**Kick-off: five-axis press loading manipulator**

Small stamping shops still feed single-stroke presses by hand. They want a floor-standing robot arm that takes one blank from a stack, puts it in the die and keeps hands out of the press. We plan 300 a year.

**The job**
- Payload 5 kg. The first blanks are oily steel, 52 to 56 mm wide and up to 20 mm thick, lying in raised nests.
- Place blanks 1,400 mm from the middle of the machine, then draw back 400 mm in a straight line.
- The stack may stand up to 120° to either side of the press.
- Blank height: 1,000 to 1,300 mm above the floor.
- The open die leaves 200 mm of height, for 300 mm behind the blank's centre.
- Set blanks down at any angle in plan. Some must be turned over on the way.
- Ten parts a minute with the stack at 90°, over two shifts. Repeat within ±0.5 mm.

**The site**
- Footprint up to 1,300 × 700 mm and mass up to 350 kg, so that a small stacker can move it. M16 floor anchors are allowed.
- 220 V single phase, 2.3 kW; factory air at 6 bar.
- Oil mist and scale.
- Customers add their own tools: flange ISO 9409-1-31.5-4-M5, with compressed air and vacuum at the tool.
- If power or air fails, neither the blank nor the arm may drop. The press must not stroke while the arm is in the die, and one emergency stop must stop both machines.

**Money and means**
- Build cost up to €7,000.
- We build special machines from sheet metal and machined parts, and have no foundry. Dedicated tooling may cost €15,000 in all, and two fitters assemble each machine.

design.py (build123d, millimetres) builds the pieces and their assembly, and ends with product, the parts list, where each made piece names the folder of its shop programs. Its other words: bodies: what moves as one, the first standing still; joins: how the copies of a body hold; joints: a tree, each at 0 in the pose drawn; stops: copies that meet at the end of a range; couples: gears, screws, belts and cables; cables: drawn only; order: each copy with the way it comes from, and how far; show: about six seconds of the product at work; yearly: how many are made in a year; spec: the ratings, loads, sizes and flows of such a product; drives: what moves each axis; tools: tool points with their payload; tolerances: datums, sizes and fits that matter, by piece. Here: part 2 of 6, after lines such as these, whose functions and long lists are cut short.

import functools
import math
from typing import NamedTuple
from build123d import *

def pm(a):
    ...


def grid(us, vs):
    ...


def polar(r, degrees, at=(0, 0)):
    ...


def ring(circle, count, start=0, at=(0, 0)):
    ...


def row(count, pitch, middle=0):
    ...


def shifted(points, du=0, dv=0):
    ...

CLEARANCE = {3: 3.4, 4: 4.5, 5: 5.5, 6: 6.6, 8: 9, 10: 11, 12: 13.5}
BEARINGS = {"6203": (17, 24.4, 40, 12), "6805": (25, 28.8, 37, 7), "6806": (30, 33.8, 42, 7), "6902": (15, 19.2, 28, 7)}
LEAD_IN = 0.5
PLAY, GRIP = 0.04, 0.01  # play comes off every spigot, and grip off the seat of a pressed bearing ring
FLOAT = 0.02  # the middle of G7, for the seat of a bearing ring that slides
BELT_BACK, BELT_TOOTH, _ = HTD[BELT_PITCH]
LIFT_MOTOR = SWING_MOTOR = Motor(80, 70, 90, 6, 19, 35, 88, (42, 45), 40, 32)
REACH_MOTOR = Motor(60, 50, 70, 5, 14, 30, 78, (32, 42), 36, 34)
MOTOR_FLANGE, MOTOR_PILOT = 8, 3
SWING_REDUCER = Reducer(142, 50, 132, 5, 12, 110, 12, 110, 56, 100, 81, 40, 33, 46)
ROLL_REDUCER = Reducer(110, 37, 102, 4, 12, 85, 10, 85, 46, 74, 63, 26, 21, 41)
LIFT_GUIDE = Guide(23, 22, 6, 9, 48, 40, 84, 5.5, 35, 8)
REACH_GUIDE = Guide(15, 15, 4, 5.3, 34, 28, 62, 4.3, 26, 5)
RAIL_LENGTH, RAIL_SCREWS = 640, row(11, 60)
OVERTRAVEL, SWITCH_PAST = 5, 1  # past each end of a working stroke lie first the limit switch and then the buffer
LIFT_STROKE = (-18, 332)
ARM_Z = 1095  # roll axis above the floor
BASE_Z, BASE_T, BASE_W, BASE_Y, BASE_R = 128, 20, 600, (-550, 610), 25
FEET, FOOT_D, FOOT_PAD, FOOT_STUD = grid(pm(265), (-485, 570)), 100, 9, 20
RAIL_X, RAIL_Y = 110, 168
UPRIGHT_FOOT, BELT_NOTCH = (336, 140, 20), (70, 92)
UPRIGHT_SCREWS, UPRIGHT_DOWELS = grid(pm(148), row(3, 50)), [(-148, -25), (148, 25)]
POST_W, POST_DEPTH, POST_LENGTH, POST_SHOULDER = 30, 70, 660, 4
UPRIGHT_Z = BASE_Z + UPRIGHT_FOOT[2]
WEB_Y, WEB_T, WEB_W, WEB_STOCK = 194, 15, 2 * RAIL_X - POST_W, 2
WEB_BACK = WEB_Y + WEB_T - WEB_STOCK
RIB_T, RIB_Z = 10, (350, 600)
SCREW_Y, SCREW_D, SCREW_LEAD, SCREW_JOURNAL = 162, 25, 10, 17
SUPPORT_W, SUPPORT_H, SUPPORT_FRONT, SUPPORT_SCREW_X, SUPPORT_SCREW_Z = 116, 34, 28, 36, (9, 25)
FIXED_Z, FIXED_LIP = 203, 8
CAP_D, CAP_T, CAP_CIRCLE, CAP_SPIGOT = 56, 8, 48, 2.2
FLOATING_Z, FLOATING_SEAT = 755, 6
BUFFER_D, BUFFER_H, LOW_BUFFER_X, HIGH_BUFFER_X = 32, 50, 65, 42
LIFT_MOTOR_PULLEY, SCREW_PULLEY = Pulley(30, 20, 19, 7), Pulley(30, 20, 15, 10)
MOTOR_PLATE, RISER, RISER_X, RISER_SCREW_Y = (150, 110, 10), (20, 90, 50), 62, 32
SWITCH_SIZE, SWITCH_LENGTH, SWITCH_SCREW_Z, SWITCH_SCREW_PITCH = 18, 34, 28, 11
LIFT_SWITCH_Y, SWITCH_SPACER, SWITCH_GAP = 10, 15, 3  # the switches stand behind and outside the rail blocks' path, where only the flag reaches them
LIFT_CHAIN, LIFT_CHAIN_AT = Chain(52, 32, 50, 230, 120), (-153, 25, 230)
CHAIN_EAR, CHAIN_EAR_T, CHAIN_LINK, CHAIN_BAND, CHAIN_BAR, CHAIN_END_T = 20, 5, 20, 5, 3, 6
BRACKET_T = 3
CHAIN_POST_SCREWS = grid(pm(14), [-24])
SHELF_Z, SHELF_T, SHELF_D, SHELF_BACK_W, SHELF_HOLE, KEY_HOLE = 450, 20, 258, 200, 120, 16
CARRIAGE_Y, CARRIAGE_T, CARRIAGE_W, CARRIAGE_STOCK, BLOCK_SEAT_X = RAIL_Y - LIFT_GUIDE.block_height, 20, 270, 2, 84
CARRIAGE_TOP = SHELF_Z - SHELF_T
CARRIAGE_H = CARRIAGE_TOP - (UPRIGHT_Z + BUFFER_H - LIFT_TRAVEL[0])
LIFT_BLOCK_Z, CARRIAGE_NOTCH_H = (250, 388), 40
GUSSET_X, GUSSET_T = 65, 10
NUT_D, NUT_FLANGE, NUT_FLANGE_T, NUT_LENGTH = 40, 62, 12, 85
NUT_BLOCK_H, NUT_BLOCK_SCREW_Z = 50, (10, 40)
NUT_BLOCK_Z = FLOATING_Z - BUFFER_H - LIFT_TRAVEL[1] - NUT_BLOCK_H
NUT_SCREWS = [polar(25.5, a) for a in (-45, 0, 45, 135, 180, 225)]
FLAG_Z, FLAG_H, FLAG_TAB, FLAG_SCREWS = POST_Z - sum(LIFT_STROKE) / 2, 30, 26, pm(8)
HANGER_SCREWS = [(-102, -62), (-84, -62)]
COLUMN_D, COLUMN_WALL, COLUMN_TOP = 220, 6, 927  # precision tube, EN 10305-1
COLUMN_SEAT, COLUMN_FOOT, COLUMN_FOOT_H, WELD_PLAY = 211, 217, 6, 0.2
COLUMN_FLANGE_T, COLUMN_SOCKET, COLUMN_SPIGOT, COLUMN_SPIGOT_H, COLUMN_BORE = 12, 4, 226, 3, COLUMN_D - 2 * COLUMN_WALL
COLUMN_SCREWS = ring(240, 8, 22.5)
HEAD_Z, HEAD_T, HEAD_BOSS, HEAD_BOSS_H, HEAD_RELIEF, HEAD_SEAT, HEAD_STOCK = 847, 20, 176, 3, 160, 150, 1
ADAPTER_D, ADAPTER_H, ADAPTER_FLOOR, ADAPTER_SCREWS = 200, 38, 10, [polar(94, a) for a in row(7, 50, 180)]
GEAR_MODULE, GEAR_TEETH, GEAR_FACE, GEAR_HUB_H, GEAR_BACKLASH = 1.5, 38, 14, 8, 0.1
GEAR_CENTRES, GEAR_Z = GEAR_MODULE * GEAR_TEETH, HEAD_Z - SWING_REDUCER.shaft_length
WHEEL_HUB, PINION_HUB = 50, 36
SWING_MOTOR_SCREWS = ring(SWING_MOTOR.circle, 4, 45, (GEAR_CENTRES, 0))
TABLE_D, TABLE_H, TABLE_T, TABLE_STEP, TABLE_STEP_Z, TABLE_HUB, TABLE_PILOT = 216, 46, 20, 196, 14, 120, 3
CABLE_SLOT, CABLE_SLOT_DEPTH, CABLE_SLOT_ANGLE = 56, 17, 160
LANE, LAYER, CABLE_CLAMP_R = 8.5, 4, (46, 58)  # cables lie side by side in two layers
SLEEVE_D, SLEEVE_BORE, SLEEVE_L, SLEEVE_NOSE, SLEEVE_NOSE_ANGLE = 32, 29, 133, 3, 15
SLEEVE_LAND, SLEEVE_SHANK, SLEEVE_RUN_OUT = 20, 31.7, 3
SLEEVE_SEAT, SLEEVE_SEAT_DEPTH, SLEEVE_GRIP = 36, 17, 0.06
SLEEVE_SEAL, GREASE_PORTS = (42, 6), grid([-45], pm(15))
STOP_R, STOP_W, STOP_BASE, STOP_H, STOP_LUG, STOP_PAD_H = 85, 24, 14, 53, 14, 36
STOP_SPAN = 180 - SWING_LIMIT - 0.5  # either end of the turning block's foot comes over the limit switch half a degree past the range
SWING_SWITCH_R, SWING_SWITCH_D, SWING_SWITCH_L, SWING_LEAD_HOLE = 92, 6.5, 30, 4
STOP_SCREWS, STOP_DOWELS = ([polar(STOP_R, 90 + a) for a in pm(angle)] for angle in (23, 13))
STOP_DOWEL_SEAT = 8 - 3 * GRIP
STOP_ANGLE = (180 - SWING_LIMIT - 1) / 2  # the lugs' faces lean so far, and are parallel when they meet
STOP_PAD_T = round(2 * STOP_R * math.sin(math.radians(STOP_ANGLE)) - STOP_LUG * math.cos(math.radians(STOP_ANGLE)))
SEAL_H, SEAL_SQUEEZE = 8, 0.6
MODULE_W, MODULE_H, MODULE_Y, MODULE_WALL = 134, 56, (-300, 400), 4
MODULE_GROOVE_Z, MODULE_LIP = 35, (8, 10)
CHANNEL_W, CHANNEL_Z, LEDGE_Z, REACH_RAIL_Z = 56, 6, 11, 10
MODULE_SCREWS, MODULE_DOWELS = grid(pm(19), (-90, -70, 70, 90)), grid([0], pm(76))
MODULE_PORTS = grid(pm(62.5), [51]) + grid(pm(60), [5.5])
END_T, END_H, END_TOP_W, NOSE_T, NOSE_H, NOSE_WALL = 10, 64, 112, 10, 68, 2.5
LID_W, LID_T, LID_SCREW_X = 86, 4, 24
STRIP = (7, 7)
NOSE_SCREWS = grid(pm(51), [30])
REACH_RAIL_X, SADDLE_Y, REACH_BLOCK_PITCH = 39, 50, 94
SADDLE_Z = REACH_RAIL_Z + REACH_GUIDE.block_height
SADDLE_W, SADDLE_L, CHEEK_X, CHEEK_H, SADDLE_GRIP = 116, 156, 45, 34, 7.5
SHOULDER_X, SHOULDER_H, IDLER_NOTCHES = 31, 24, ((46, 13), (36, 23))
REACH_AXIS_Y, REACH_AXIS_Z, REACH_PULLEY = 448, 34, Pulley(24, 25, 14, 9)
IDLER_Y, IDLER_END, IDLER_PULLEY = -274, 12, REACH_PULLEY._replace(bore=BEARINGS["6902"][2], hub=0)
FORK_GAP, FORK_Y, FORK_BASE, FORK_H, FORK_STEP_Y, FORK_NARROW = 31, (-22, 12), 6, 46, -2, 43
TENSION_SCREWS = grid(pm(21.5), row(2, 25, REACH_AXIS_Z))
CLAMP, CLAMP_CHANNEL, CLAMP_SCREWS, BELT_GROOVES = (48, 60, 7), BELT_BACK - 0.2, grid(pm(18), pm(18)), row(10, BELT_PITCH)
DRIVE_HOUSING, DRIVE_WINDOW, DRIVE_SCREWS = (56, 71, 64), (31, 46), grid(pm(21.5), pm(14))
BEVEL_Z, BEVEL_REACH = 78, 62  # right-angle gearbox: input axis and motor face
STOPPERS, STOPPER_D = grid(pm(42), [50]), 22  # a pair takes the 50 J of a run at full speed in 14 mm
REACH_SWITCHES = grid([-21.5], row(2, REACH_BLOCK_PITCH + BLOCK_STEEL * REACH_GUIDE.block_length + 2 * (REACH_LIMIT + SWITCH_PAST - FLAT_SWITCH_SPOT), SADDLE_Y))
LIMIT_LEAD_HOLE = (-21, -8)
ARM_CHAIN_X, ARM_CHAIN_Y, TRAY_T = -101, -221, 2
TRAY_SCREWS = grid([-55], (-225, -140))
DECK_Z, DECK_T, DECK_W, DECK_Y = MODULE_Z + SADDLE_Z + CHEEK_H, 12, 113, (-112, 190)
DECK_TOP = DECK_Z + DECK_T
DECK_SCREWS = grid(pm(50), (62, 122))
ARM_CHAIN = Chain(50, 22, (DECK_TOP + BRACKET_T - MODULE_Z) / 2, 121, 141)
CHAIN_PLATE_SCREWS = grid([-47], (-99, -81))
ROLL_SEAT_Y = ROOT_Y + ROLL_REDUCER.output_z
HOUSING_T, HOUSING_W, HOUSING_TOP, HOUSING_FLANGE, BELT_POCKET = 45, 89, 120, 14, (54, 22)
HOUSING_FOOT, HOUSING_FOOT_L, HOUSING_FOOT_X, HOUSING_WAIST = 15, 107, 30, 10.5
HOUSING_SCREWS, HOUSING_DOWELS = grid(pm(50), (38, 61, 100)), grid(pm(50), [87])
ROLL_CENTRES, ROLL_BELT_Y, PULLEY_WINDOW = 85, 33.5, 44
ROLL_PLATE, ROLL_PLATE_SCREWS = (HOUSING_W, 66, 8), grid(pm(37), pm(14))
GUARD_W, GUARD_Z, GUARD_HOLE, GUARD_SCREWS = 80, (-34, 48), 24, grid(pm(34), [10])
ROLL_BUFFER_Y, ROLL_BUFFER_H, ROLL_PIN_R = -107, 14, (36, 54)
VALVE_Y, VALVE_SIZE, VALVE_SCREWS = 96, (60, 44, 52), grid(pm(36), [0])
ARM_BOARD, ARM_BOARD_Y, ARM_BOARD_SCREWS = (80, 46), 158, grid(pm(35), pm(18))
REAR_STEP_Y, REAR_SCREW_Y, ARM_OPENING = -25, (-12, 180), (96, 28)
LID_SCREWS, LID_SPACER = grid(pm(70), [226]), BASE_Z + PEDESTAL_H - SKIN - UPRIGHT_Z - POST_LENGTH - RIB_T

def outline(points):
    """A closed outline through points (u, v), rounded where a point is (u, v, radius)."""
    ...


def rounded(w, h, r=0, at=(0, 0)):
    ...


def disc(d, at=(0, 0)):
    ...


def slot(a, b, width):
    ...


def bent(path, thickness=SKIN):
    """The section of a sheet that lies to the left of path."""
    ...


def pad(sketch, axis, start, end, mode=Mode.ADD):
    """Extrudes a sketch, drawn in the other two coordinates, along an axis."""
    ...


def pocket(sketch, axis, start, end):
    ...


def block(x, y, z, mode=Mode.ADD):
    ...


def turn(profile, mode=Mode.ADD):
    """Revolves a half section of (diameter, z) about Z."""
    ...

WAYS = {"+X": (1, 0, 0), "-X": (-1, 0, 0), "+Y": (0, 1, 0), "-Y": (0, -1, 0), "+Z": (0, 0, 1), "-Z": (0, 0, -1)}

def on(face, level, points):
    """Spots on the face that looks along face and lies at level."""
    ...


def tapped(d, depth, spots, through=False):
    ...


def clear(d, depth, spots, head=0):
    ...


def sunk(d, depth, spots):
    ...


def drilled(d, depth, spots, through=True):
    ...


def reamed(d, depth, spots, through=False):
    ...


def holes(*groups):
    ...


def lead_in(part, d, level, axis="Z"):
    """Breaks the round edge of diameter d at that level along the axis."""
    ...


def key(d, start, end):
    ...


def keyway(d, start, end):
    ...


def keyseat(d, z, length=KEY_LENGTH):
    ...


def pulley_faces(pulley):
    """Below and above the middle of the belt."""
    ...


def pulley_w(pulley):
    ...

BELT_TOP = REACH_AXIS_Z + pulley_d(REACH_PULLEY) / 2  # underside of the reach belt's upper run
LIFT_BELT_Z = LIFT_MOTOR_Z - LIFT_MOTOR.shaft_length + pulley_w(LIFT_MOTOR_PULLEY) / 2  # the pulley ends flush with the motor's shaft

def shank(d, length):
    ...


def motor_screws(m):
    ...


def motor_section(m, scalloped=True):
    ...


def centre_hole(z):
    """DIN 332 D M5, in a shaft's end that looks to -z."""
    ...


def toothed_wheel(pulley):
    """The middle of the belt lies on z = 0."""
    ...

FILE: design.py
def make_foot_pad():
    with BuildPart() as p:
        turn([(0, 0), (FOOT_D - 4, 0), (FOOT_D, 2), (FOOT_D, FOOT_PAD), (0, FOOT_PAD)])
    return p.part


# ================================================================ upright and lift drive
FOOT_SCREW_HOLES = clear(12, UPRIGHT_FOOT[2], on("+Z", UPRIGHT_FOOT[2], UPRIGHT_SCREWS))
LOW_BUFFER_HOLES = tapped(8, 12, on("+Z", UPRIGHT_FOOT[2], grid(pm(LOW_BUFFER_X), [CARRIAGE_Y - CARRIAGE_T / 2 - RAIL_Y])))
UPRIGHT_FOOT_HOLES = [FOOT_SCREW_HOLES, LOW_BUFFER_HOLES, reamed(8, UPRIGHT_FOOT[2], on("+Z", UPRIGHT_FOOT[2], UPRIGHT_DOWELS), through=True)]


def make_upright_foot():
    """The notch leaves room under the lift belt and the screw's pulley."""
    with BuildPart() as p:
        with BuildSketch():
            RectangleRounded(*UPRIGHT_FOOT[:2], 10)
            with Locations((0, -UPRIGHT_FOOT[1] / 2)):
                RectangleRounded(BELT_NOTCH[0], 2 * BELT_NOTCH[1], 20, mode=Mode.SUBTRACT)
        extrude(amount=UPRIGHT_FOOT[2])
        holes(*UPRIGHT_FOOT_HOLES)
    return p.part


LIFT_SWITCH_Z = pm((LIFT_STROKE[1] - LIFT_STROKE[0] + FLAG_H) / 2 + SWITCH_PAST)
POST_HOLES = [tapped(6, 14, on("-Y", 0, grid([0], RAIL_SCREWS))),
              tapped(3, 7, on("+X", POST_W / 2, [(LIFT_SWITCH_Y + SWITCH_SCREW_Z, z + d) for z in LIFT_SWITCH_Z for d in pm(SWITCH_SCREW_PITCH / 2)]))]


def make_upright_post():
    """The rail lies on y = 0, against the shoulder."""
    with BuildPart() as p:
        block(pm(POST_W / 2), (-POST_SHOULDER, POST_DEPTH), pm(POST_LENGTH / 2))
        block((-LIFT_GUIDE.width / 2, POST_W / 2), (-POST_SHOULDER, 0), pm(POST_LENGTH / 2), Mode.SUBTRACT)
        holes(*POST_HOLES)
    return p.part


WEB_SCREW_Z = [z + up for z in (FIXED_Z, FLOATING_Z) for up in SUPPORT_SCREW_Z]
WEB_SEATS = [(z + SUPPORT_H / 2 - UPRIGHT_Z, SUPPORT_H) for z in (FIXED_Z, FLOATING_Z)]
WEB_CLAMP_HOLES = clear(8, WEB_T, on("-Y", -WEB_STOCK, grid(pm(60), (130, POST_LENGTH - 100))))  # they hold it on the mill
WEB_HOLES = [tapped(8, WEB_T - WEB_STOCK, on("-Y", 0, shifted(grid(pm(SUPPORT_SCREW_X), WEB_SCREW_Z), 0, -UPRIGHT_Z)), through=True)]


def make_upright_web():
    """The screw's bearing blocks lie on y = 0, in seats that are milled with those of the rails."""
    with BuildPart() as p:
        block(pm(WEB_W / 2), (-WEB_STOCK, WEB_T - WEB_STOCK), (0, POST_LENGTH))
        pocket(rounded(90, 170, 30, (0, sum(RIB_Z) / 2 - UPRIGHT_Z)), "Y", -WEB_STOCK, WEB_T)
        pocket([rounded(SUPPORT_W + 10, h + 10, 6.5, (0, z)) for z, h in WEB_SEATS], "Y", -WEB_STOCK, 0)
        holes(WEB_CLAMP_HOLES, *WEB_HOLES)
    return p.part


def make_upright_rib():
    with BuildPart() as p:
        block(pm(WEB_W / 2), (0, RAIL_Y + POST_DEPTH - WEB_BACK), (0, RIB_T))
    return p.part


UPRIGHT_HEAD_HOLES = tapped(6, RIB_T, on("+Z", RIB_T, shifted(LID_SCREWS, 0, -RAIL_Y)), through=True)


def make_upright_head():
    with BuildPart() as p:
        pad(rounded(2 * RAIL_X + POST_W, POST_DEPTH, 2, (0, POST_DEPTH / 2)), "Z", 0, RIB_T)
        holes(UPRIGHT_HEAD_HOLES)
    return p.part


SUPPORT_BACK, SUPPORT_BORE, SUPPORT_BEARING_W = WEB_Y - SCREW_Y, BEARINGS["6203"][2], BEARINGS["6203"][3]
SUPPORT_SCREWS = clear(8, SUPPORT_FRONT + SUPPORT_BACK, on("-Y", -SUPPORT_FRONT, grid(pm(SUPPORT_SCREW_X), SUPPORT_SCREW_Z)), head=9)
FIXED_BLOCK_HOLES = [SUPPORT_SCREWS, tapped(4, 10, on("+Z", SUPPORT_H, ring(CAP_CIRCLE, 4, 45)))]


def make_fixed_bearing_block():
    with BuildPart() as p:
        block(pm(SUPPORT_W / 2), (-SUPPORT_FRONT, SUPPORT_BACK), (0, SUPPORT_H))
        pocket(disc(SUPPORT_BORE), "Z", FIXED_LIP, SUPPORT_H)
        pocket(disc(SUPPORT_BORE - 7), "Z", 0, FIXED_LIP)
        lead_in(p, SUPPORT_BORE, SUPPORT_H)
        holes(*FIXED_BLOCK_HOLES)
    return p.part


CAP_SCREWS = clear(4, CAP_T, on("+Z", CAP_T, ring(CAP_CIRCLE, 4, 45)))


def make_bearing_cap():
    """Its spigot clamps the outer rings before its flange meets the block."""
    bore, spigot = SUPPORT_BORE - 7, SUPPORT_BORE - 0.2
    with BuildPart() as p:
        turn([(bore, -CAP_SPIGOT), (spigot, -CAP_SPIGOT), (spigot, 0), (CAP_D, 0), (CAP_D, CAP_T), (bore, CAP_T)])
        lead_in(p, spigot, -CAP_SPIGOT)
        holes(CAP_SCREWS)
    return p.part


FLOATING_BORE = SUPPORT_BORE + FLOAT


def make_floating_bearing_block():
    """The bearing's outer ring slides in it as the screw warms."""
    with BuildPart() as p:
        block(pm(SUPPORT_W / 2), (-SUPPORT_FRONT, SUPPORT_BACK), (0, SUPPORT_H))
        pocket(disc(FLOATING_BORE), "Z", 0, SUPPORT_H)
        lead_in(p, FLOATING_BORE, 0)
        lead_in(p, FLOATING_BORE, SUPPORT_H)
        holes(SUPPORT_SCREWS)
    return p.part


# Heights on the ball screw, from the underside of its fixed bearings
SCREW_Z = FIXED_Z + FIXED_LIP
SCREW_TOP_SEAT = FLOATING_Z + FLOATING_SEAT - SCREW_Z
SCREW_NUT_H, SCREW_KEY_Z = 16, LIFT_BELT_Z + SCREW_PULLEY.hub / 2 - SCREW_Z
SCREW_END = LIFT_BELT_Z - pulley_w(SCREW_PULLEY) / 2 + 0.5 - SCREW_Z  # short of the pulley's face, so that the end washer clamps the pulley on its shoulder


def make_ball_screw():
    low, collar, top = SCREW_END, 2 * SUPPORT_BEARING_W, SCREW_TOP_SEAT + SUPPORT_BEARING_W
    seat = LIFT_BELT_Z + pulley_w(SCREW_PULLEY) / 2 + SCREW_PULLEY.hub - SCREW_Z
    with BuildPart() as p:
        turn([(0, low), (SCREW_PULLEY.bore, low), (SCREW_PULLEY.bore, seat), (SCREW_JOURNAL, seat), (SCREW_JOURNAL, collar), (22, collar), (22, collar + 12),
              (SCREW_D, collar + 14), (SCREW_D, SCREW_TOP_SEAT - 4), (22, SCREW_TOP_SEAT - 2), (22, SCREW_TOP_SEAT), (SCREW_JOURNAL, SCREW_TOP_SEAT),
              (SCREW_JOURNAL, top), (16.2, top), (16.2, top + 1.1), (SCREW_JOURNAL, top + 1.1), (SCREW_JOURNAL, top + 5), (0, top + 5)])
        keyseat(SCREW_PULLEY.bore, SCREW_KEY_Z)
        holes(centre_hole(SCREW_END))
    return p.part


BALL_NUT_SCREWS = clear(6, NUT_FLANGE_T, on("-Z", -NUT_FLANGE_T, NUT_SCREWS))


def make_ball_nut():
    with BuildPart() as p:
        with BuildSketch():
            Circle(NUT_FLANGE / 2)
            Rectangle(NUT_FLANGE, 48, mode=Mode.INTERSECT)
        extrude(amount=-NUT_FLANGE_T)
        pad(disc(NUT_D - PLAY), "Z", 0, NUT_LENGTH - NUT_FLANGE_T)
        pocket(disc(SCREW_D + 0.1), "Z", -NUT_FLANGE_T, NUT_LENGTH)
        holes(BALL_NUT_SCREWS)
    return p.part


MOTOR_PLATE_SLOTS = grid(pm(RISER_X), pm(RISER_SCREW_Y))
MOTOR_PLATE_HOLES = [tapped(LIFT_MOTOR.screw, MOTOR_PLATE[2], on("+Z", 0, ring(LIFT_MOTOR.circle, 4, 45)), through=True)]


def make_lift_motor_plate():
    """The slots let the belt be tensioned."""
    with BuildPart() as p:
        with BuildSketch():
            RectangleRounded(*MOTOR_PLATE[:2], 6)
            Circle(LIFT_MOTOR.pilot / 2 + 0.2, mode=Mode.SUBTRACT)
            with Locations(*MOTOR_PLATE_SLOTS):
                SlotCenterToCenter(10, CLEARANCE[8], rotation=90, mode=Mode.SUBTRACT)
        extrude(amount=-MOTOR_PLATE[2])
        holes(*MOTOR_PLATE_HOLES)
    return p.part


RISER_HOLES = [clear(8, RISER[2], on("+Z", RISER[2], grid([0], pm(RISER_SCREW_Y))))]


def make_motor_riser():
    with BuildPart() as p:
        Box(*RISER, align=(Align.CENTER, Align.CENTER, Align.MIN))
        holes(*RISER_HOLES)
    return p.part


CHAIN_EAR_X = pm(LIFT_CHAIN.width / 2 - 4)
CHAIN_POST_EAR_Z = LIFT_CHAIN_AT[2] + LIFT_CHAIN.fixed_run + CHAIN_EAR / 2 - BASE_Z
CHAIN_POST_FOOT = clear(6, BRACKET_T, on("+Z", BRACKET_T, CHAIN_POST_SCREWS))
CHAIN_POST_EARS = clear(4, BRACKET_T, on("+Y", BRACKET_T, grid(CHAIN_EAR_X, [CHAIN_POST_EAR_Z])))


def make_chain_post():
    with BuildPart() as p:
        pad(bent([(-36, 0), (BRACKET_T, 0), (BRACKET_T, CHAIN_POST_EAR_Z + 12)], BRACKET_T), "X", *pm(LIFT_CHAIN.width / 2 + 2))
        holes(CHAIN_POST_FOOT, CHAIN_POST_EARS)
    return p.part


# ================================================================ carriage and column
LIFT_BLOCKS = grid(pm(RAIL_X), LIFT_BLOCK_Z)
CARRIAGE_BLOCK_SCREWS = clear(6, CARRIAGE_T, on("-Y", -CARRIAGE_T, [(x + u, z + v - CARRIAGE_TOP) for x, z in LIFT_BLOCKS
                                                                    for u, v in grid(pm(LIFT_GUIDE.block_pitch / 2), pm(LIFT_GUIDE.block_pitch / 2))]), head=7)
CARRIAGE_NUT_SCREWS = clear(8, CARRIAGE_T, on("-Y", -CARRIAGE_T, shifted(grid(pm(SUPPORT_SCREW_X), NUT_BLOCK_SCREW_Z), 0, NUT_BLOCK_Z - CARRIAGE_TOP)))
CARRIAGE_FLAG_HOLES = tapped(4, 10, on("+X", CARRIAGE_W / 2, [(-CARRIAGE_T / 2, FLAG_Z - CARRIAGE_TOP + z) for z in FLAG_SCREWS]))
CARRIAGE_CLAMP_HOLES = clear(8, CARRIAGE_T + CARRIAGE_STOCK, on("-Y", -CARRIAGE_T, grid(pm(52), (20 - CARRIAGE_H, -135))))  # they hold it on the mill
CARRIAGE_HOLES = [CARRIAGE_BLOCK_SCREWS, CARRIAGE_NUT_SCREWS, CARRIAGE_FLAG_HOLES, CARRIAGE_CLAMP_HOLES]


def make_carriage_plate():
    """The rail blocks and the nut block bear on one milled face, y = 0; the shelf lies on z = 0. The notch stands over the lift belt."""
    with BuildPart() as p:
        pad(rounded(CARRIAGE_W, CARRIAGE_H, 4, (0, -CARRIAGE_H / 2)), "Y", -CARRIAGE_T, 0)
        block(pm(BLOCK_SEAT_X), (0, CARRIAGE_STOCK), (-CARRIAGE_H, NUT_BLOCK_Z - CARRIAGE_TOP - 6))
        pocket(rounded(BELT_NOTCH[0], 2 * CARRIAGE_NOTCH_H, 20, (0, -CARRIAGE_H)), "Y", -CARRIAGE_T, CARRIAGE_STOCK)
        holes(*CARRIAGE_HOLES)
    return p.part


SHELF_HOLES = [tapped(8, SHELF_T, on("+Z", 0, COLUMN_SCREWS), through=True), tapped(5, 11, on("-Z", -SHELF_T, HANGER_SCREWS))]


def make_carriage_shelf():
    """The swing motor comes down through its hole, and a key reaches the motor's outer screws through the two small ones."""
    with BuildPart() as p:
        with BuildSketch():
            Circle(SHELF_D / 2)
            with Locations((0, SHELF_D / 2)):
                Rectangle(SHELF_D, SHELF_D)
            with Locations((0, CARRIAGE_Y)):
                Rectangle(2 * SHELF_D, 2 * SHELF_D, align=(Align.CENTER, Align.MIN), mode=Mode.SUBTRACT)
            with Locations(*grid(pm(SHELF_D / 2), [CARRIAGE_Y])):
                Polygon((0, -110), (SHELF_D / 2 - SHELF_BACK_W / 2, 0), (0, 110), (SHELF_BACK_W / 2 - SHELF_D / 2, 0), align=None, mode=Mode.SUBTRACT)
            Circle(SHELF_HOLE / 2, mode=Mode.SUBTRACT)
            with Locations(*SWING_MOTOR_SCREWS[::3]):
                Circle(KEY_HOLE / 2, mode=Mode.SUBTRACT)
        extrude(amount=-SHELF_T)
        pocket(disc(COLUMN_SPIGOT), "Z", -COLUMN_SPIGOT_H - 0.5, 0)
        holes(*SHELF_HOLES)
    return p.part


def make_carriage_gusset():
    """The cables pass through its window."""
    with BuildPart() as p:
        pad(outline([(0, 0), (-200, 0), (-200, -24, 10), (-165, -85, 20), (-28, -CARRIAGE_H, 10), (0, -CARRIAGE_H)]), "X", *pm(GUSSET_T / 2))
        pocket(rounded(70, 50, 12, (-120, -42)), "X", *pm(GUSSET_T / 2))
    return p.part


NUT_BLOCK_FRONT = SCREW_Y - CARRIAGE_Y
HIGH_BUFFER_HOLES = tapped(8, 12, on("+Z", NUT_BLOCK_H, grid(pm(HIGH_BUFFER_X), [0])))
NUT_BLOCK_HOLES = [tapped(6, 15, on("-Z", 0, NUT_SCREWS)), tapped(8, 17, on("-Y", -NUT_BLOCK_FRONT, grid(pm(SUPPORT_SCREW_X), NUT_BLOCK_SCREW_Z)))]


def make_nut_block():
    with BuildPart() as p:
        block(pm(SUPPORT_W / 2), (-NUT_BLOCK_FRONT, SUPPORT_FRONT), (0, NUT_BLOCK_H))
        pocket(disc(NUT_D), "Z", 0, NUT_BLOCK_H)
        lead_in(p, NUT_D, 0)
        holes(*NUT_BLOCK_HOLES, HIGH_BUFFER_HOLES)
    return p.part


FLAG_HOLES = clear(4, 2, on("+X", 2, grid([0], FLAG_SCREWS)))


def make_lift_flag():
    reach = RAIL_Y + LIFT_SWITCH_Y - SWITCH_GAP - (CARRIAGE_Y - CARRIAGE_T / 2)
    with BuildPart() as p:
        pad(bent([(FLAG_TAB, reach), (0, reach), (0, -8)], 2), "Z", *pm(FLAG_H / 2))
        holes(FLAG_HOLES)
    return p.part


HANGER_Y = LIFT_CHAIN_AT[1] - LIFT_CHAIN.radius - LIFT_CHAIN.height / 2 - CHAIN_END_T
HANGER_EAR_Z = LIFT_CHAIN_AT[2] + LIFT_CHAIN.moving_run - CHAIN_EAR / 2 - CARRIAGE_TOP
HANGER_TOP = clear(5, BRACKET_T, on("-Z", -BRACKET_T, shifted(HANGER_SCREWS, -LIFT_CHAIN_AT[0], -HANGER_Y)))
HANGER_EARS = clear(4, BRACKET_T, on("-Y", -BRACKET_T, grid(CHAIN_EAR_X, [HANGER_EAR_Z])))


def make_chain_hanger():
    left, low = -LIFT_CHAIN.width / 2 - 2, HANGER_EAR_Z - 12
    with BuildPart() as p:
        pad(bent([(0, low), (0, 0), (-26, 0)], BRACKET_T), "X", left, 78)
        pocket(outline([(left, 1), (left, low + 26), (40, low + 40, 10), (40, 1)]), "Y", -33, 1)
        holes(HANGER_TOP, HANGER_EARS)
    return p.part


COLUMN_FLANGE_SCREWS = clear(8, COLUMN_FLANGE_T, on("+Z", COLUMN_FLANGE_T, COLUMN_SCREWS))
COLUMN_Z = SHELF_Z + COLUMN_FLANGE_T - COLUMN_SOCKET


def make_column_flange():
    spigot, seat, top = COLUMN_SPIGOT - 0.1, COLUMN_FLANGE_T - COLUMN_SOCKET, COLUMN_FLANGE_T
    with BuildPart() as p:
        turn([(COLUMN_BORE, -COLUMN_SPIGOT_H), (spigot, -COLUMN_SPIGOT_H), (spigot, 0), (SHELF_D, 0), (SHELF_D, top), (COLUMN_FOOT + WELD_PLAY, top), (COLUMN_FOOT + WELD_PLAY, seat), (COLUMN_BORE, seat)])
        lead_in(p, spigot, -COLUMN_SPIGOT_H)
        holes(COLUMN_FLANGE_SCREWS)
    return p.part


def make_column_tube():
    """Its foot is turned for the flange; its top is bored for the head, which stops on the shoulder, and for the lip seal."""
    top, shoulder = COLUMN_TOP - COLUMN_Z, HEAD_Z - HEAD_T - COLUMN_Z
    with BuildPart() as p:
        turn([(COLUMN_BORE, 0), (COLUMN_FOOT, 0), (COLUMN_FOOT, COLUMN_FOOT_H), (COLUMN_D, COLUMN_FOOT_H), (COLUMN_D, top), (COLUMN_SEAT, top), (COLUMN_SEAT, shoulder), (COLUMN_BORE, shoulder)])
        lead_in(p, COLUMN_FOOT, 0)
        lead_in(p, COLUMN_SEAT, top)
    return p.part


# ================================================================ swing drive
HEAD_D = COLUMN_SEAT - WELD_PLAY
O_RING_SEAT = (SWING_REDUCER.pilot + 5.6, 1.5)
COLUMN_HEAD_HOLES = [tapped(SWING_REDUCER.screw, 12, on("+Z", 0, ring(SWING_REDUCER.circle, SWING_REDUCER.count, 180 / SWING_REDUCER.count))),
                     tapped(8, 17, on("+Z", HEAD_STOCK, [(x, -y) for x, y in STOP_SCREWS])),
                     reamed(STOP_DOWEL_SEAT, STOP_BASE, on("+Z", HEAD_STOCK, [(x, -y) for x, y in STOP_DOWELS])), tapped(6, HEAD_T + HEAD_STOCK, on("-Z", -HEAD_T, ADAPTER_SCREWS), through=True),
                     drilled(SWING_LEAD_HOLE, HEAD_T + HEAD_STOCK, on("+Z", HEAD_STOCK, [(0, -SWING_SWITCH_R)]))]


def make_column_head():
    """The adapter's spigot is a ring, and the motor's shaft ends clear in the relief inside it."""
    bore, boss, low = SWING_REDUCER.pilot, HEAD_BOSS - 3 * PLAY, -HEAD_T - HEAD_BOSS_H
    with BuildPart() as p:
        turn([(bore, -HEAD_T), (HEAD_RELIEF, -HEAD_T), (HEAD_RELIEF, low), (boss, low), (boss, -HEAD_T), (HEAD_D, -HEAD_T), (HEAD_D, HEAD_STOCK), (HEAD_SEAT, HEAD_STOCK), (HEAD_SEAT, 0),
              (O_RING_SEAT[0], 0), (O_RING_SEAT[0], -O_RING_SEAT[1]), (bore, -O_RING_SEAT[1])])
        lead_in(p, boss, low)
        holes(*COLUMN_HEAD_HOLES)
    return p.part


ADAPTER_SCREW_HOLES = clear(6, ADAPTER_H, on("-Z", 0, ADAPTER_SCREWS))
GREASE_HOLES = tapped(6, ADAPTER_FLOOR, on("-Z", 0, GREASE_PORTS), through=True)
ADAPTER_HOLES = [ADAPTER_SCREW_HOLES, GREASE_HOLES, tapped(SWING_MOTOR.screw, 10, on("-Z", 0, SWING_MOTOR_SCREWS[1:3]), through=True),
                 tapped(SWING_MOTOR.screw, 10, on("-Z", 0, SWING_MOTOR_SCREWS[::3])), drilled(SWING_LEAD_HOLE, ADAPTER_H, on("+Z", ADAPTER_H, [(0, -SWING_SWITCH_R)]))]
ADAPTER_BORE, PINION_HOLE = SLEEVE_D + 2, GEAR_MODULE * (GEAR_TEETH + 2) + 1


def make_swing_adapter():
    """The gears run in the reducer's fluid grease. Shaft seals on the cable sleeve and in the motor keep it in, and both flanges go on with liquid gasket."""
    seal, seat = SLEEVE_SEAL[0], ADAPTER_FLOOR - SLEEVE_SEAL[1]
    with BuildPart() as p:
        turn([(ADAPTER_BORE, 0), (ADAPTER_D, 0), (ADAPTER_D, ADAPTER_H), (HEAD_BOSS, ADAPTER_H), (HEAD_BOSS, ADAPTER_FLOOR), (seal, ADAPTER_FLOOR), (seal, seat), (ADAPTER_BORE, seat)])
        lead_in(p, seal, ADAPTER_FLOOR)
        lead_in(p, HEAD_BOSS, ADAPTER_H)
        pocket(disc(SWING_MOTOR.pilot, (GEAR_CENTRES, 0)), "Z", 0, MOTOR_PILOT + 0.5)
        pocket(disc(PINION_HOLE, (GEAR_CENTRES, 0)), "Z", 0, ADAPTER_FLOOR)
        holes(*ADAPTER_HOLES)
    return p.part


def gear_outline():
    """Involute teeth of 20 degrees, the first on +x."""
    pitch = GEAR_MODULE * GEAR_TEETH / 2
    base, root, tip = pitch * math.cos(math.radians(20)), pitch - 1.25 * GEAR_MODULE, pitch + GEAR_MODULE

    def half(r):
        roll = math.acos(min(base / r, 1))
        return math.degrees((math.pi * GEAR_MODULE - GEAR_BACKLASH) / 4 / pitch + math.tan(math.radians(20)) - math.radians(20) - math.tan(roll) + roll)
    edges, step = [], 360 / GEAR_TEETH
    for k in range(GEAR_TEETH):
        rising, falling = ([polar(r, k * step + side * half(r)) for r in (root, pitch - 0.3, tip)] for side in (-1, 1))
        edges += [Edge.make_three_point_arc(*rising), Edge.make_line(rising[2], falling[2]), Edge.make_three_point_arc(*falling[::-1]),
                  Edge.make_line(falling[0], polar(root, (k + 1) * step - half(root)))]
    return Face(Wire(edges))


def gear_screw(hub, bore):
    return tapped(4, (hub - bore) / 2 + 1, on("+Y", hub / 2, [(0, GEAR_HUB_H / 2)]), through=True)


def make_gear(hub, bore):
    top = GEAR_HUB_H + GEAR_FACE
    with BuildPart() as p:
        pad(disc(hub), "Z", 0, GEAR_HUB_H)
        pad(gear_outline(), "Z", GEAR_HUB_H, top)
        pocket(disc(bore), "Z", 0, top)
        lead_in(p, bore, 0)
        lead_in(p, bore, top)
        keyway(bore, 0, top)
        holes(gear_screw(hub, bore))
    return p.part


def make_swing_wheel():
    return make_gear(WHEEL_HUB, SWING_REDUCER.shaft)


def make_swing_pinion():
    return make_gear(PINION_HUB, SWING_MOTOR.shaft)


TABLE_SCREWS = clear(SWING_REDUCER.screw, TABLE_H, on("+Z", TABLE_H, ring(SWING_REDUCER.output_circle, 8, CABLE_SLOT_ANGLE)), head=TABLE_H - TABLE_STEP_Z)
TABLE_HOLES = [TABLE_SCREWS, tapped(6, 12, on("+Z", TABLE_H, MODULE_SCREWS)), reamed(6, 10, on("+Z", TABLE_H, MODULE_DOWELS)),
               tapped(8, 17, on("-Z", TABLE_STEP_Z, STOP_SCREWS)), reamed(STOP_DOWEL_SEAT, STOP_BASE, on("-Z", TABLE_STEP_Z, STOP_DOWELS))]
FUNNEL_Z = SLEEVE_SEAT_DEPTH + 2


def make_turntable():
    """It lies on the reducer with z = 0. The cables rise through the funnel and leave by the slot."""
    under = TABLE_H - TABLE_T
    with BuildPart() as p:
        turn([(SLEEVE_SEAT, 0), (SWING_REDUCER.output + PLAY, 0), (SWING_REDUCER.output + PLAY, -TABLE_PILOT), (TABLE_HUB, -TABLE_PILOT), (TABLE_HUB, TABLE_STEP_Z),
              (TABLE_STEP - 2, TABLE_STEP_Z), (TABLE_STEP, TABLE_STEP_Z + 2), (TABLE_STEP, under), (TABLE_D, under), (TABLE_D, TABLE_H),
              (CABLE_SLOT, TABLE_H), (CABLE_SLOT, TABLE_H - CABLE_SLOT_DEPTH), (SLEEVE_BORE, FUNNEL_Z), (SLEEVE_BORE, SLEEVE_SEAT_DEPTH), (SLEEVE_SEAT, SLEEVE_SEAT_DEPTH)])
        lead_in(p, SLEEVE_SEAT, 0)
        lead_in(p, SWING_REDUCER.output + PLAY, -TABLE_PILOT)
        pocket(Rot(0, 0, CABLE_SLOT_ANGLE) * rounded(TABLE_D, CABLE_SLOT, at=(TABLE_D / 2, 0)), "Z", TABLE_H - CABLE_SLOT_DEPTH, TABLE_H)
        holes(*TABLE_HOLES)
    return p.part


def make_cable_clamp():
    """It lies in the slot, along X. The module presses its two halves onto the cables; they are drawn as one"""
    with BuildPart() as p:
        block(CABLE_CLAMP_R, pm(CABLE_SLOT / 2), pm(CABLE_SLOT_DEPTH / 2))
        pocket([disc(6.5, (u, -LAYER)) for u in row(6, LANE)] + [disc(8, (u, LAYER)) for u in row(3, 11, -LANE)], "X", *CABLE_CLAMP_R)
    return p.part


SLEEVE_PILOT, SLEEVE_PILOT_L = SLEEVE_SEAT + SLEEVE_GRIP, SLEEVE_SEAT_DEPTH - 0.5
SLEEVE_TIP = SLEEVE_D - 2 * SLEEVE_NOSE * math.tan(math.radians(SLEEVE_NOSE_ANGLE))


def make_swing_cable_sleeve():
    """Its pilot is pressed into the turntable up to the shoulder, z = 0. The seal's land is hardened, and ground with the pilot; the nose opens the seal's lip."""
    with BuildPart() as p:
        turn([(SLEEVE_BORE, 0), (SLEEVE_BORE, -SLEEVE_L), (SLEEVE_TIP, -SLEEVE_L), (SLEEVE_D, SLEEVE_NOSE - SLEEVE_L), (SLEEVE_D, SLEEVE_LAND - SLEEVE_L), (SLEEVE_SHANK, SLEEVE_LAND + SLEEVE_RUN_OUT - SLEEVE_L),
              (SLEEVE_SHANK, -SLEEVE_PILOT_L), (SLEEVE_PILOT, -SLEEVE_PILOT_L), (SLEEVE_PILOT, 0)])
        lead_in(p, SLEEVE_PILOT, 0)
    return p.part


STOP_BLOCK_SCREWS = clear(8, STOP_BASE, on("+Z", STOP_BASE, STOP_SCREWS), head=8.5)
STOP_BLOCK_DOWELS = reamed(8, STOP_BASE, on("+Z", STOP_BASE, STOP_DOWELS), through=True)
SWING_SWITCH_SEAT = drilled(SWING_SWITCH_D + 0.1, SWING_SWITCH_L - 0.5, on("+Z", STOP_H, [(0, SWING_SWITCH_R)]), through=False)
SWING_SWITCH_WAY = drilled(SWING_LEAD_HOLE, STOP_H - SWING_SWITCH_SEAT.depth, on("-Z", 0, [(0, SWING_SWITCH_R)]))

def make_stop_block():
    """One stands on the column's head and one hangs under the turntable; the origin lies on the swing axis.
    The standing one carries the two pads, and the limit switch in its lug."""
    lean, far = STOP_W * math.tan(math.radians(STOP_ANGLE)), 2 * STOP_R
    band = Face(disc(2 * STOP_R + STOP_W).wire(), [disc(2 * STOP_R - STOP_W).wire()])
    side = [(STOP_LUG / 2 - lean, STOP_R - STOP_W), (STOP_LUG / 2 + lean, STOP_R + STOP_W)]
    with BuildPart() as p:
        pad(outline([(0, 0), polar(far, 90 - STOP_SPAN), polar(far, 90 + STOP_SPAN)]), "Z", 0, STOP_BASE)
        pad(outline(side + [(-x, y) for x, y in side[::-1]]), "Z", STOP_BASE, STOP_H)
        pad(band, "Z", 0, STOP_H, Mode.INTERSECT)
        holes(STOP_BLOCK_SCREWS, STOP_BLOCK_DOWELS, SWING_SWITCH_SEAT, SWING_SWITCH_WAY)
    return p.part


def make_stop_pad():
    """A crash element that is renewed after use. It stands the drive's peak, 3.5 kN, and crushes at a steady 11.2 kN: the loaded arm at full speed, 240 J, takes 21.4 mm of it.
    That is 950 N m about the column and 540 N m at the arm's root, a third of the roll bearing's static moment, with 2.2 kN on a root screw. Its cells are"""
    with BuildPart() as p:
        pad(rounded(STOP_W, STOP_PAD_H, 2), "X", 0, STOP_PAD_T)
    return p.part


def make_lip_seal(shaft, bore, height):
    """Drawn free: it is tight in its bore, and its lip presses on the shaft."""
    outer, lip = bore + SEAL_SQUEEZE, shaft - SEAL_SQUEEZE
    with BuildPart() as p:
        turn([(outer, 0), (outer, height), (lip + 4, height), (lip, 3), (lip + 3, 2), (lip + 6, height - 2), (outer - 4, height - 2), (outer - 4, 0)])
    return p.part


def make_grease_port(nipple):
    """A nipple or a relief plug, M6."""
    head = [(5, 3), (4.5, 6), (6.5, 8), (3, 10.5), (0, 10.5)] if nipple else [(6, 3), (6, 7), (0, 7)]
    with BuildPart() as p:
        turn([*shank(6, 6), (6, 0), *head])
        pad(outline(ring(9, 6)), "Z", 0, 3)
    return p.part


# ================================================================ reach module
def module_section():
    x, (lip_w, lip_h) = MODULE_W / 2, MODULE_LIP
    side = [(x, 0), (x, MODULE_GROOVE_Z - 1), (x - 1.2, MODULE_GROOVE_Z - 1), (x - 1.2, MODULE_GROOVE_Z + 1), (x, MODULE_GROOVE_Z + 1), (x, MODULE_H), (x - lip_w, MODULE_H),
            (x - lip_w, MODULE_H - lip_h), (x - MODULE_WALL, MODULE_H - lip_h - 4), (x - MODULE_WALL, LEDGE_Z + 2), (x - MODULE_WALL - 2, LEDGE_Z),
            (CHANNEL_W / 2, LEDGE_Z), (CHANNEL_W / 2, CHANNEL_Z)]
    return side + [(-u, v) for u, v in side[::-1]]


MODULE_SCREW_HOLES = clear(6, CHANNEL_Z, on("+Z", CHANNEL_Z, MODULE_SCREWS))
MODULE_HOLES = [MODULE_SCREW_HOLES, reamed(6, CHANNEL_Z, on("+Z", CHANNEL_Z, MODULE_DOWELS), through=True), drilled(10, CHANNEL_Z, on("+Z", CHANNEL_Z, [LIMIT_LEAD_HOLE])),
                tapped(3, CHANNEL_Z, on("+Z", CHANNEL_Z, REACH_SWITCHES), through=True),
                tapped(4, REACH_RAIL_Z, on("+Z", REACH_RAIL_Z, shifted(grid(pm(REACH_RAIL_X), RAIL_SCREWS), 0, SADDLE_Y)), through=True),
                tapped(4, 8, on("-Z", 0, TRAY_SCREWS)), tapped(4, 12, on("-Y", MODULE_Y[0], MODULE_PORTS)), tapped(4, 12, on("+Y", MODULE_Y[1], MODULE_PORTS))]
RAIL_GROOVE = REACH_GUIDE.width + 0.1


def make_module_body():
    with BuildPart() as p:
        pad(outline(module_section()), "Y", *MODULE_Y)
        pocket([rounded(RAIL_GROOVE, 4, at=(x, REACH_RAIL_Z + 2)) for x in pm(REACH_RAIL_X)], "Y", *MODULE_Y)
        holes(*MODULE_HOLES)
    return p.part


def end_outline(top, inset=0):
    x = MODULE_W / 2
    side = [(x - inset, inset, 1), (x - inset, MODULE_H - inset / 2, 3), (END_TOP_W / 2 - inset / 2, top - inset, 3)]
    return outline(side + [(-u, *rest) for u, *rest in side[::-1]])


END_SCREWS = clear(4, END_T, on("-Y", -END_T, MODULE_PORTS), head=4.5)
LID_HOLES = tapped(4, 10, on("+Z", END_H, grid(pm(LID_SCREW_X), [-END_T / 2])))
TENSION_HOLES = clear(5, END_T, on("-Y", -END_T, TENSION_SCREWS), head=5.5)
NOSE_HOLES = clear(4, END_T, on("+Y", 0, NOSE_SCREWS))
STOPPER_HOLE = tapped(6, END_T, on("+Y", 0, STOPPERS), through=True)
FRONT_END_HOLES = [END_SCREWS, LID_HOLES, TENSION_HOLES, NOSE_HOLES, STOPPER_HOLE]
DRIVE_HOUSING_SCREWS = clear(5, END_T, on("+Y", 0, shifted(DRIVE_SCREWS, 0, REACH_AXIS_Z)))
REAR_END_HOLES = [END_SCREWS, LID_HOLES, DRIVE_HOUSING_SCREWS, STOPPER_HOLE]


def make_front_end_plate():
    with BuildPart() as p:
        pad(end_outline(END_H), "Y", -END_T, 0)
        holes(*FRONT_END_HOLES)
    return p.part


def make_rear_end_plate():
    with BuildPart() as p:
        pad(end_outline(END_H), "Y", -END_T, 0)
        pocket(rounded(*DRIVE_WINDOW, 4.5, (0, REACH_AXIS_Z)), "Y", -END_T, 0)
        holes(*REAR_END_HOLES)
    return p.part


def make_module_nose(solid=False):
    """A moulded shell with 1.5 degrees of draft, and two bosses for its screws."""
    def form(inset):
        front = [(1 - NOSE_T, 0), (-NOSE_T - 3, 30), (-NOSE_T, 40), (3 - NOSE_T, NOSE_H)]
        with BuildPart() as shape:
            extrude(Plane.XZ * end_outline(NOSE_H, inset), NOSE_T + 3, dir=WAYS["-Y"], taper=1.5)
            pad(outline([(0, NOSE_H), (0, 0), *shifted(front, inset)]), "X", *pm(MODULE_W / 2), Mode.INTERSECT)
        return shape.part
    outside, inside = form(0), form(NOSE_WALL)
    with BuildPart() as p:
        add(outside)
        if not solid:
            add(inside, mode=Mode.SUBTRACT)
            with Locations(*on("-Y", 0, NOSE_SCREWS)):
                Cone(4.3, 4.5, NOSE_T + 1.2, align=(Align.CENTER, Align.CENTER, Align.MIN))
            pocket([disc(3.3, at) for at in NOSE_SCREWS], "Y", -NOSE_T - 0.5, 0)
    return p.part


def lid_section():
    x = LID_W / 2
    return [(-x, 0), (x, 0), (x, LID_T - 1.5), (x - 12, LID_T), (12 - x, LID_T), (-x, LID_T - 1.5)]


LID_Y = (MODULE_Y[0] - END_T, MODULE_Y[1] + END_T)
MODULE_LID_SCREWS = clear(4, LID_T, on("+Z", LID_T, grid(pm(LID_SCREW_X), (LID_Y[0] + END_T / 2, LID_Y[1] - END_T / 2))))


def make_module_lid():
    with BuildPart() as p:
        pad(outline(lid_section()), "Y", *LID_Y)
        holes(MODULE_LID_SCREWS)
    return p.part


def make_dust_strip():
    w, h = STRIP
    with BuildPart() as p:
        pad(outline([(0, 0), (w, 0), (w, 3), (2, h), (0, h)]), "Y", *pm((MODULE_Y[1] - MODULE_Y[0]) / 2))
    return p.part


FORK_W, FORK_AXIS = CHANNEL_W - 0.3, REACH_AXIS_Z - CHANNEL_Z
FORK_SET_SCREWS = tapped(3, FORK_H - FORK_AXIS - IDLER_END / 2 + 0.5, on("+Z", FORK_H, grid(pm((FORK_NARROW + FORK_GAP) / 4), [0])), through=True)
FORK_HOLES = [FORK_SET_SCREWS, tapped(5, 16, on("-Y", FORK_Y[0], shifted(TENSION_SCREWS, 0, -CHANNEL_Z)))]


def make_tension_block():
    """The idler shaft lies in its open slots; four bolts through the end plate pull it along the channel. Its narrow end passes between the rail blocks."""
    with BuildPart() as p:
        block(pm(FORK_W / 2), (FORK_Y[0], FORK_STEP_Y), (0, FORK_H))
        block(pm(FORK_NARROW / 2), (FORK_STEP_Y, FORK_Y[1]), (0, FORK_H))
        block(pm(FORK_GAP / 2), FORK_Y, (FORK_BASE, FORK_H), Mode.SUBTRACT)
        pocket(slot((0, FORK_AXIS), (2 * FORK_Y[0], FORK_AXIS), IDLER_END), "X", *pm(FORK_W / 2))
        holes(*FORK_HOLES)
    return p.part


IDLER_HALF, IDLER_GROOVE, IDLER_LENGTH = 13.5, 14.3, FORK_NARROW - 1
IDLER_BEARING_Z = (-IDLER_HALF, IDLER_HALF - BEARINGS["6902"][3])


def make_idler_shaft():
    d, end, shoulder = BEARINGS["6902"][0], IDLER_END - PLAY, FORK_GAP / 2 - 0.1
    side = [(d, IDLER_HALF), (IDLER_GROOVE, IDLER_HALF), (IDLER_GROOVE, IDLER_HALF + 1.1), (d, IDLER_HALF + 1.1), (d, shoulder), (end, shoulder),
            (end, IDLER_LENGTH / 2 - LEAD_IN), (end - 2 * LEAD_IN, IDLER_LENGTH / 2), (0, IDLER_LENGTH / 2)]
    with BuildPart() as p:
        turn(side + [(d, -z) for d, z in side[::-1]])
    return p.part


def make_idler_pulley():
    """Its two bearings stop on a rib in the bore."""
    low, high = pulley_faces(IDLER_PULLEY)
    with BuildPart() as p:
        toothed_wheel(IDLER_PULLEY)
        pocket(disc(IDLER_PULLEY.bore - 3), "Z", low, high)
        for seat in ((low, -IDLER_BEARING_Z[1]), (IDLER_BEARING_Z[1], high)):
            pocket(disc(IDLER_PULLEY.bore - GRIP), "Z", *seat)
    return p.part


DRIVE_FRONT = MODULE_Y[1] + END_T - REACH_AXIS_Y
DRIVE_HOUSING_HOLES = [tapped(5, 12, on("-Y", DRIVE_FRONT, DRIVE_SCREWS)), tapped(5, 10, on("-X", -DRIVE_HOUSING[0] / 2, ring(REACH_MOTOR.circle, 4, 45)))]


def make_drive_housing():
    """The pulley turns about X."""
    w, length, h = DRIVE_HOUSING
    with BuildPart() as p:
        pad(outline([(DRIVE_FRONT, -h / 2), (DRIVE_FRONT + length, -h / 2, 5), (DRIVE_FRONT + length, h / 2, 5), (DRIVE_FRONT, h / 2)]), "X", *pm(w / 2))
        pocket(disc(REACH_MOTOR.pilot), "X", -w / 2, DRIVE_WINDOW[0] / 2 + 1.5)
        pocket(rounded(*DRIVE_WINDOW, 4.5), "Y", DRIVE_FRONT, -8)
        holes(*DRIVE_HOUSING_HOLES)
    return p.part


BEVEL_SCREWS = motor_screws(REACH_MOTOR)
BEVEL_MOTOR_HOLES = tapped(5, 10, on("-Y", -BEVEL_REACH, ring(REACH_MOTOR.circle, 4, 45, (0, BEVEL_Z))))


def make_bevel_gearbox():
    """Flange on z = 0, the output points to -z and the motor stands on the -y side."""
    m = REACH_MOTOR
    with BuildPart() as p:
        pad(motor_section(m, scalloped=False), "Z", 0, MOTOR_FLANGE)
        turn([(0, -MOTOR_PILOT), (m.pilot - PLAY, -MOTOR_PILOT), (m.pilot - PLAY, 0), (56, 0), (56, BEVEL_Z + 22), (50, BEVEL_Z + 25), (0, BEVEL_Z + 25)])
        pad(disc(38, (0, BEVEL_Z)), "Y", 20 - BEVEL_REACH, 0)
        pad(rounded(m.frame, m.frame, 5, (0, BEVEL_Z)), "Y", -BEVEL_REACH, 20 - BEVEL_REACH)
        pocket(disc(m.shaft + 0.1), "Z", -MOTOR_PILOT, BEVEL_Z)
        pocket(disc(46.2), "Z", BEVEL_Z - 20.1, BEVEL_Z - 11.9)
        pocket(disc(24.1, (0, BEVEL_Z)), "Y", -BEVEL_REACH, -11.9)
        pocket(disc(m.pilot, (0, BEVEL_Z)), "Y", -BEVEL_REACH, MOTOR_PILOT + 1 - BEVEL_REACH)
        holes(BEVEL_SCREWS, BEVEL_MOTOR_HOLES)
    return p.part


def make_bevel_output():
    with BuildPart() as p:
        pad(disc(REACH_MOTOR.shaft), "Z", -40, BEVEL_Z - 13)
        pad(disc(46), "Z", BEVEL_Z - 20, BEVEL_Z - 12.2)
        key(REACH_MOTOR.shaft, -38, -14)
    return p.part


def make_input_hub(length):
    """A gearbox's input, in the motor's coordinates."""
    m = REACH_MOTOR
    with BuildPart() as p:
        pad(disc(24), "Z", -length, -MOTOR_PILOT - 2)
        pocket(disc(m.shaft), "Z", -m.shaft_length, 0)
        keyway(m.shaft, -m.shaft_length, 0)
    return p.part


SADDLE_TOP = BELT_TOP - SADDLE_Z
REACH_BLOCKS = grid(pm(REACH_RAIL_X), pm(REACH_BLOCK_PITCH / 2))
SADDLE_SCREW_SPOTS = [(x + u, y + v) for x, y in REACH_BLOCKS for u, v in grid(pm(REACH_GUIDE.block_pitch / 2), pm(REACH_GUIDE.block_pitch / 2))]
SADDLE_INNER_SCREWS = clear(4, SADDLE_TOP, on("+Z", SADDLE_TOP, [s for s in SADDLE_SCREW_SPOTS if abs(s[0]) < CHEEK_X]), head=SADDLE_TOP - SADDLE_GRIP)
SADDLE_OUTER_SCREWS = clear(4, CHEEK_H, on("+Z", CHEEK_H, [s for s in SADDLE_SCREW_SPOTS if abs(s[0]) > CHEEK_X]), head=CHEEK_H - SADDLE_GRIP)
SADDLE_HOLES = [SADDLE_INNER_SCREWS, SADDLE_OUTER_SCREWS, tapped(4, SADDLE_TOP, on("+Z", SADDLE_TOP, CLAMP_SCREWS), through=True),
                tapped(5, 15, on("+Z", CHEEK_H, shifted(DECK_SCREWS + shifted(HOUSING_SCREWS, 0, ROLL_SEAT_Y), 0, -SADDLE_Y))),
                reamed(6, 13, on("+Z", CHEEK_H, shifted(HOUSING_DOWELS, 0, ROLL_SEAT_Y - SADDLE_Y)))]


def make_saddle():
    """Its cheeks rise on both sides of the lid, and the buffers meet the ends of its shoulders. The belt's teeth lie in the grooves; the notch clears the idler."""
    ends = pm(SADDLE_L / 2)
    with BuildPart() as p:
        block(pm(SADDLE_W / 2), ends, (0, CHEEK_H))
        block(pm(CHEEK_X), ends, (SHOULDER_H, CHEEK_H), Mode.SUBTRACT)
        block(pm(SHOULDER_X), ends, (SADDLE_TOP, CHEEK_H), Mode.SUBTRACT)
        for width, depth in IDLER_NOTCHES:
            pocket(rounded(width, 2 * depth, 4.5, (0, ends[0])), "Z", 0, CHEEK_H)
        pocket([slot((-11.5, y), (11.5, y), 3.2) for y in BELT_GROOVES], "Z", SADDLE_TOP - BELT_TOOTH, SADDLE_TOP)
        holes(*SADDLE_HOLES)
    return p.part


BELT_CLAMP_SCREWS = sunk(4, CLAMP[2], on("+Z", CLAMP[2], CLAMP_SCREWS))


def make_belt_clamp():
    """It squeezes both ends of the belt into the saddle's grooves; the belt is drawn closed"""
    w, length, h = CLAMP
    with BuildPart() as p:
        pad(rounded(w, length, 2), "Z", 0, h)
        block(pm(REACH_PULLEY.belt / 2 + 0.5), pm(length / 2), (0, CLAMP_CHANNEL), Mode.SUBTRACT)
        holes(BELT_CLAMP_SCREWS)
    return p.part


ARM_CHAIN_EAR_X = [ARM_CHAIN_X + x for x in pm(ARM_CHAIN.width / 2 - 4)]
TRAY_MODULE_SCREWS = clear(4, TRAY_T, on("-Z", -TRAY_T, shifted(TRAY_SCREWS, -ARM_CHAIN_X, -ARM_CHAIN_Y)))
TRAY_EARS = clear(4, TRAY_T, on("-Z", -TRAY_T, shifted(grid(ARM_CHAIN_EAR_X, [ARM_CHAIN.fixed_run + CHAIN_EAR / 2]), -ARM_CHAIN_X)))


def make_chain_tray():
    """Its origin lies under the chain's loop."""
    side, end = ARM_CHAIN.width / 2 + 8, ARM_CHAIN.fixed_run + CHAIN_EAR
    with BuildPart() as p:
        pad(bent([(-side, 12), (-side, -TRAY_T), (54, -TRAY_T)], TRAY_T), "Y", -14, end)
        pocket(outline([(55, 94), (55, end), (27, end), (27, 94, 5)]), "Z", -TRAY_T, 0)
        holes(TRAY_MODULE_SCREWS, TRAY_EARS)
    return p.part


# ================================================================ saddle plate and roll unit
DECK_SCREW_HOLES = clear(5, DECK_T, on("+Z", DECK_T, DECK_SCREWS))
REAR_COVER_HOLES = [tapped(4, 9, on(face, x, grid(REAR_SCREW_Y, [DECK_T / 2]))) for face, x in zip(("-X", "+X"), pm(DECK_W / 2))]
DECK_KEY_HOLES = drilled(10, DECK_T, on("+Z", DECK_T, shifted(CLAMP_SCREWS, 0, SADDLE_Y)))  # to the belt clamp's screws
DECK_HOLES = [DECK_SCREW_HOLES, DECK_KEY_HOLES, clear(5, DECK_T, on("+Z", DECK_T, shifted(HOUSING_SCREWS, 0, ROLL_SEAT_Y))),
              reamed(6, DECK_T, on("+Z", DECK_T, shifted(HOUSING_DOWELS, 0, ROLL_SEAT_Y)), through=True),
              tapped(4, DECK_T, on("+Z", DECK_T, CHAIN_PLATE_SCREWS + shifted(VALVE_SCREWS, 0, VALVE_Y)), through=True),
              tapped(3, 8, on("+Z", DECK_T, shifted(ARM_BOARD_SCREWS, 0, ARM_BOARD_Y))), tapped(5, DECK_T, on("+Z", DECK_T, [(0, ROLL_BUFFER_Y)]), through=True), *REAR_COVER_HOLES]


def make_saddle_plate():
    with BuildPart() as p:
        with BuildSketch(), Locations((0, sum(DECK_Y) / 2)):
            RectangleRounded(DECK_W, DECK_Y[1] - DECK_Y[0], 3)
        extrude(amount=DECK_T)
        holes(*DECK_HOLES)
    return p.part


ARM_CHAIN_EAR_Y = ARM_CHAIN_Y + ARM_CHAIN.moving_run - CHAIN_EAR / 2
CHAIN_PLATE_RISE = BRACKET_T + ARM_CHAIN.height + CHAIN_END_T
CHAIN_PLATE_DECK = clear(4, BRACKET_T, on("+Z", BRACKET_T, shifted(CHAIN_PLATE_SCREWS, -ARM_CHAIN_X, -ARM_CHAIN_EAR_Y)))
CHAIN_PLATE_EARS = clear(4, BRACKET_T, on("+Z", CHAIN_PLATE_RISE + BRACKET_T, shifted(grid(ARM_CHAIN_EAR_X, [0]), -ARM_CHAIN_X)))


def make_chain_plate():
    with BuildPart() as p:
        pad(bent([(-28, CHAIN_PLATE_RISE), (33, CHAIN_PLATE_RISE), (33, 0), (61, 0)], BRACKET_T), "Y", *pm(16))
        holes(CHAIN_PLATE_DECK, CHAIN_PLATE_EARS)
    return p.part


HOUSING_LOW = DECK_TOP - ARM_Z
HOUSING_FOOT_SCREWS = clear(5, HOUSING_FOOT, on("+Z", HOUSING_LOW + HOUSING_FOOT, HOUSING_SCREWS))
HOUSING_FOOT_DOWELS = reamed(6, HOUSING_FOOT, on("+Z", HOUSING_LOW + HOUSING_FOOT, HOUSING_DOWELS), through=True)
HOUSING_HOLES = [HOUSING_FOOT_SCREWS, tapped(ROLL_REDUCER.screw, 10, on("-Y", 0, ring(ROLL_REDUCER.circle, ROLL_REDUCER.count, 180 / ROLL_REDUCER.count))),
                 tapped(4, 11, on("+Y", HOUSING_T, shifted(ROLL_PLATE_SCREWS, 0, ROLL_CENTRES) + GUARD_SCREWS))]
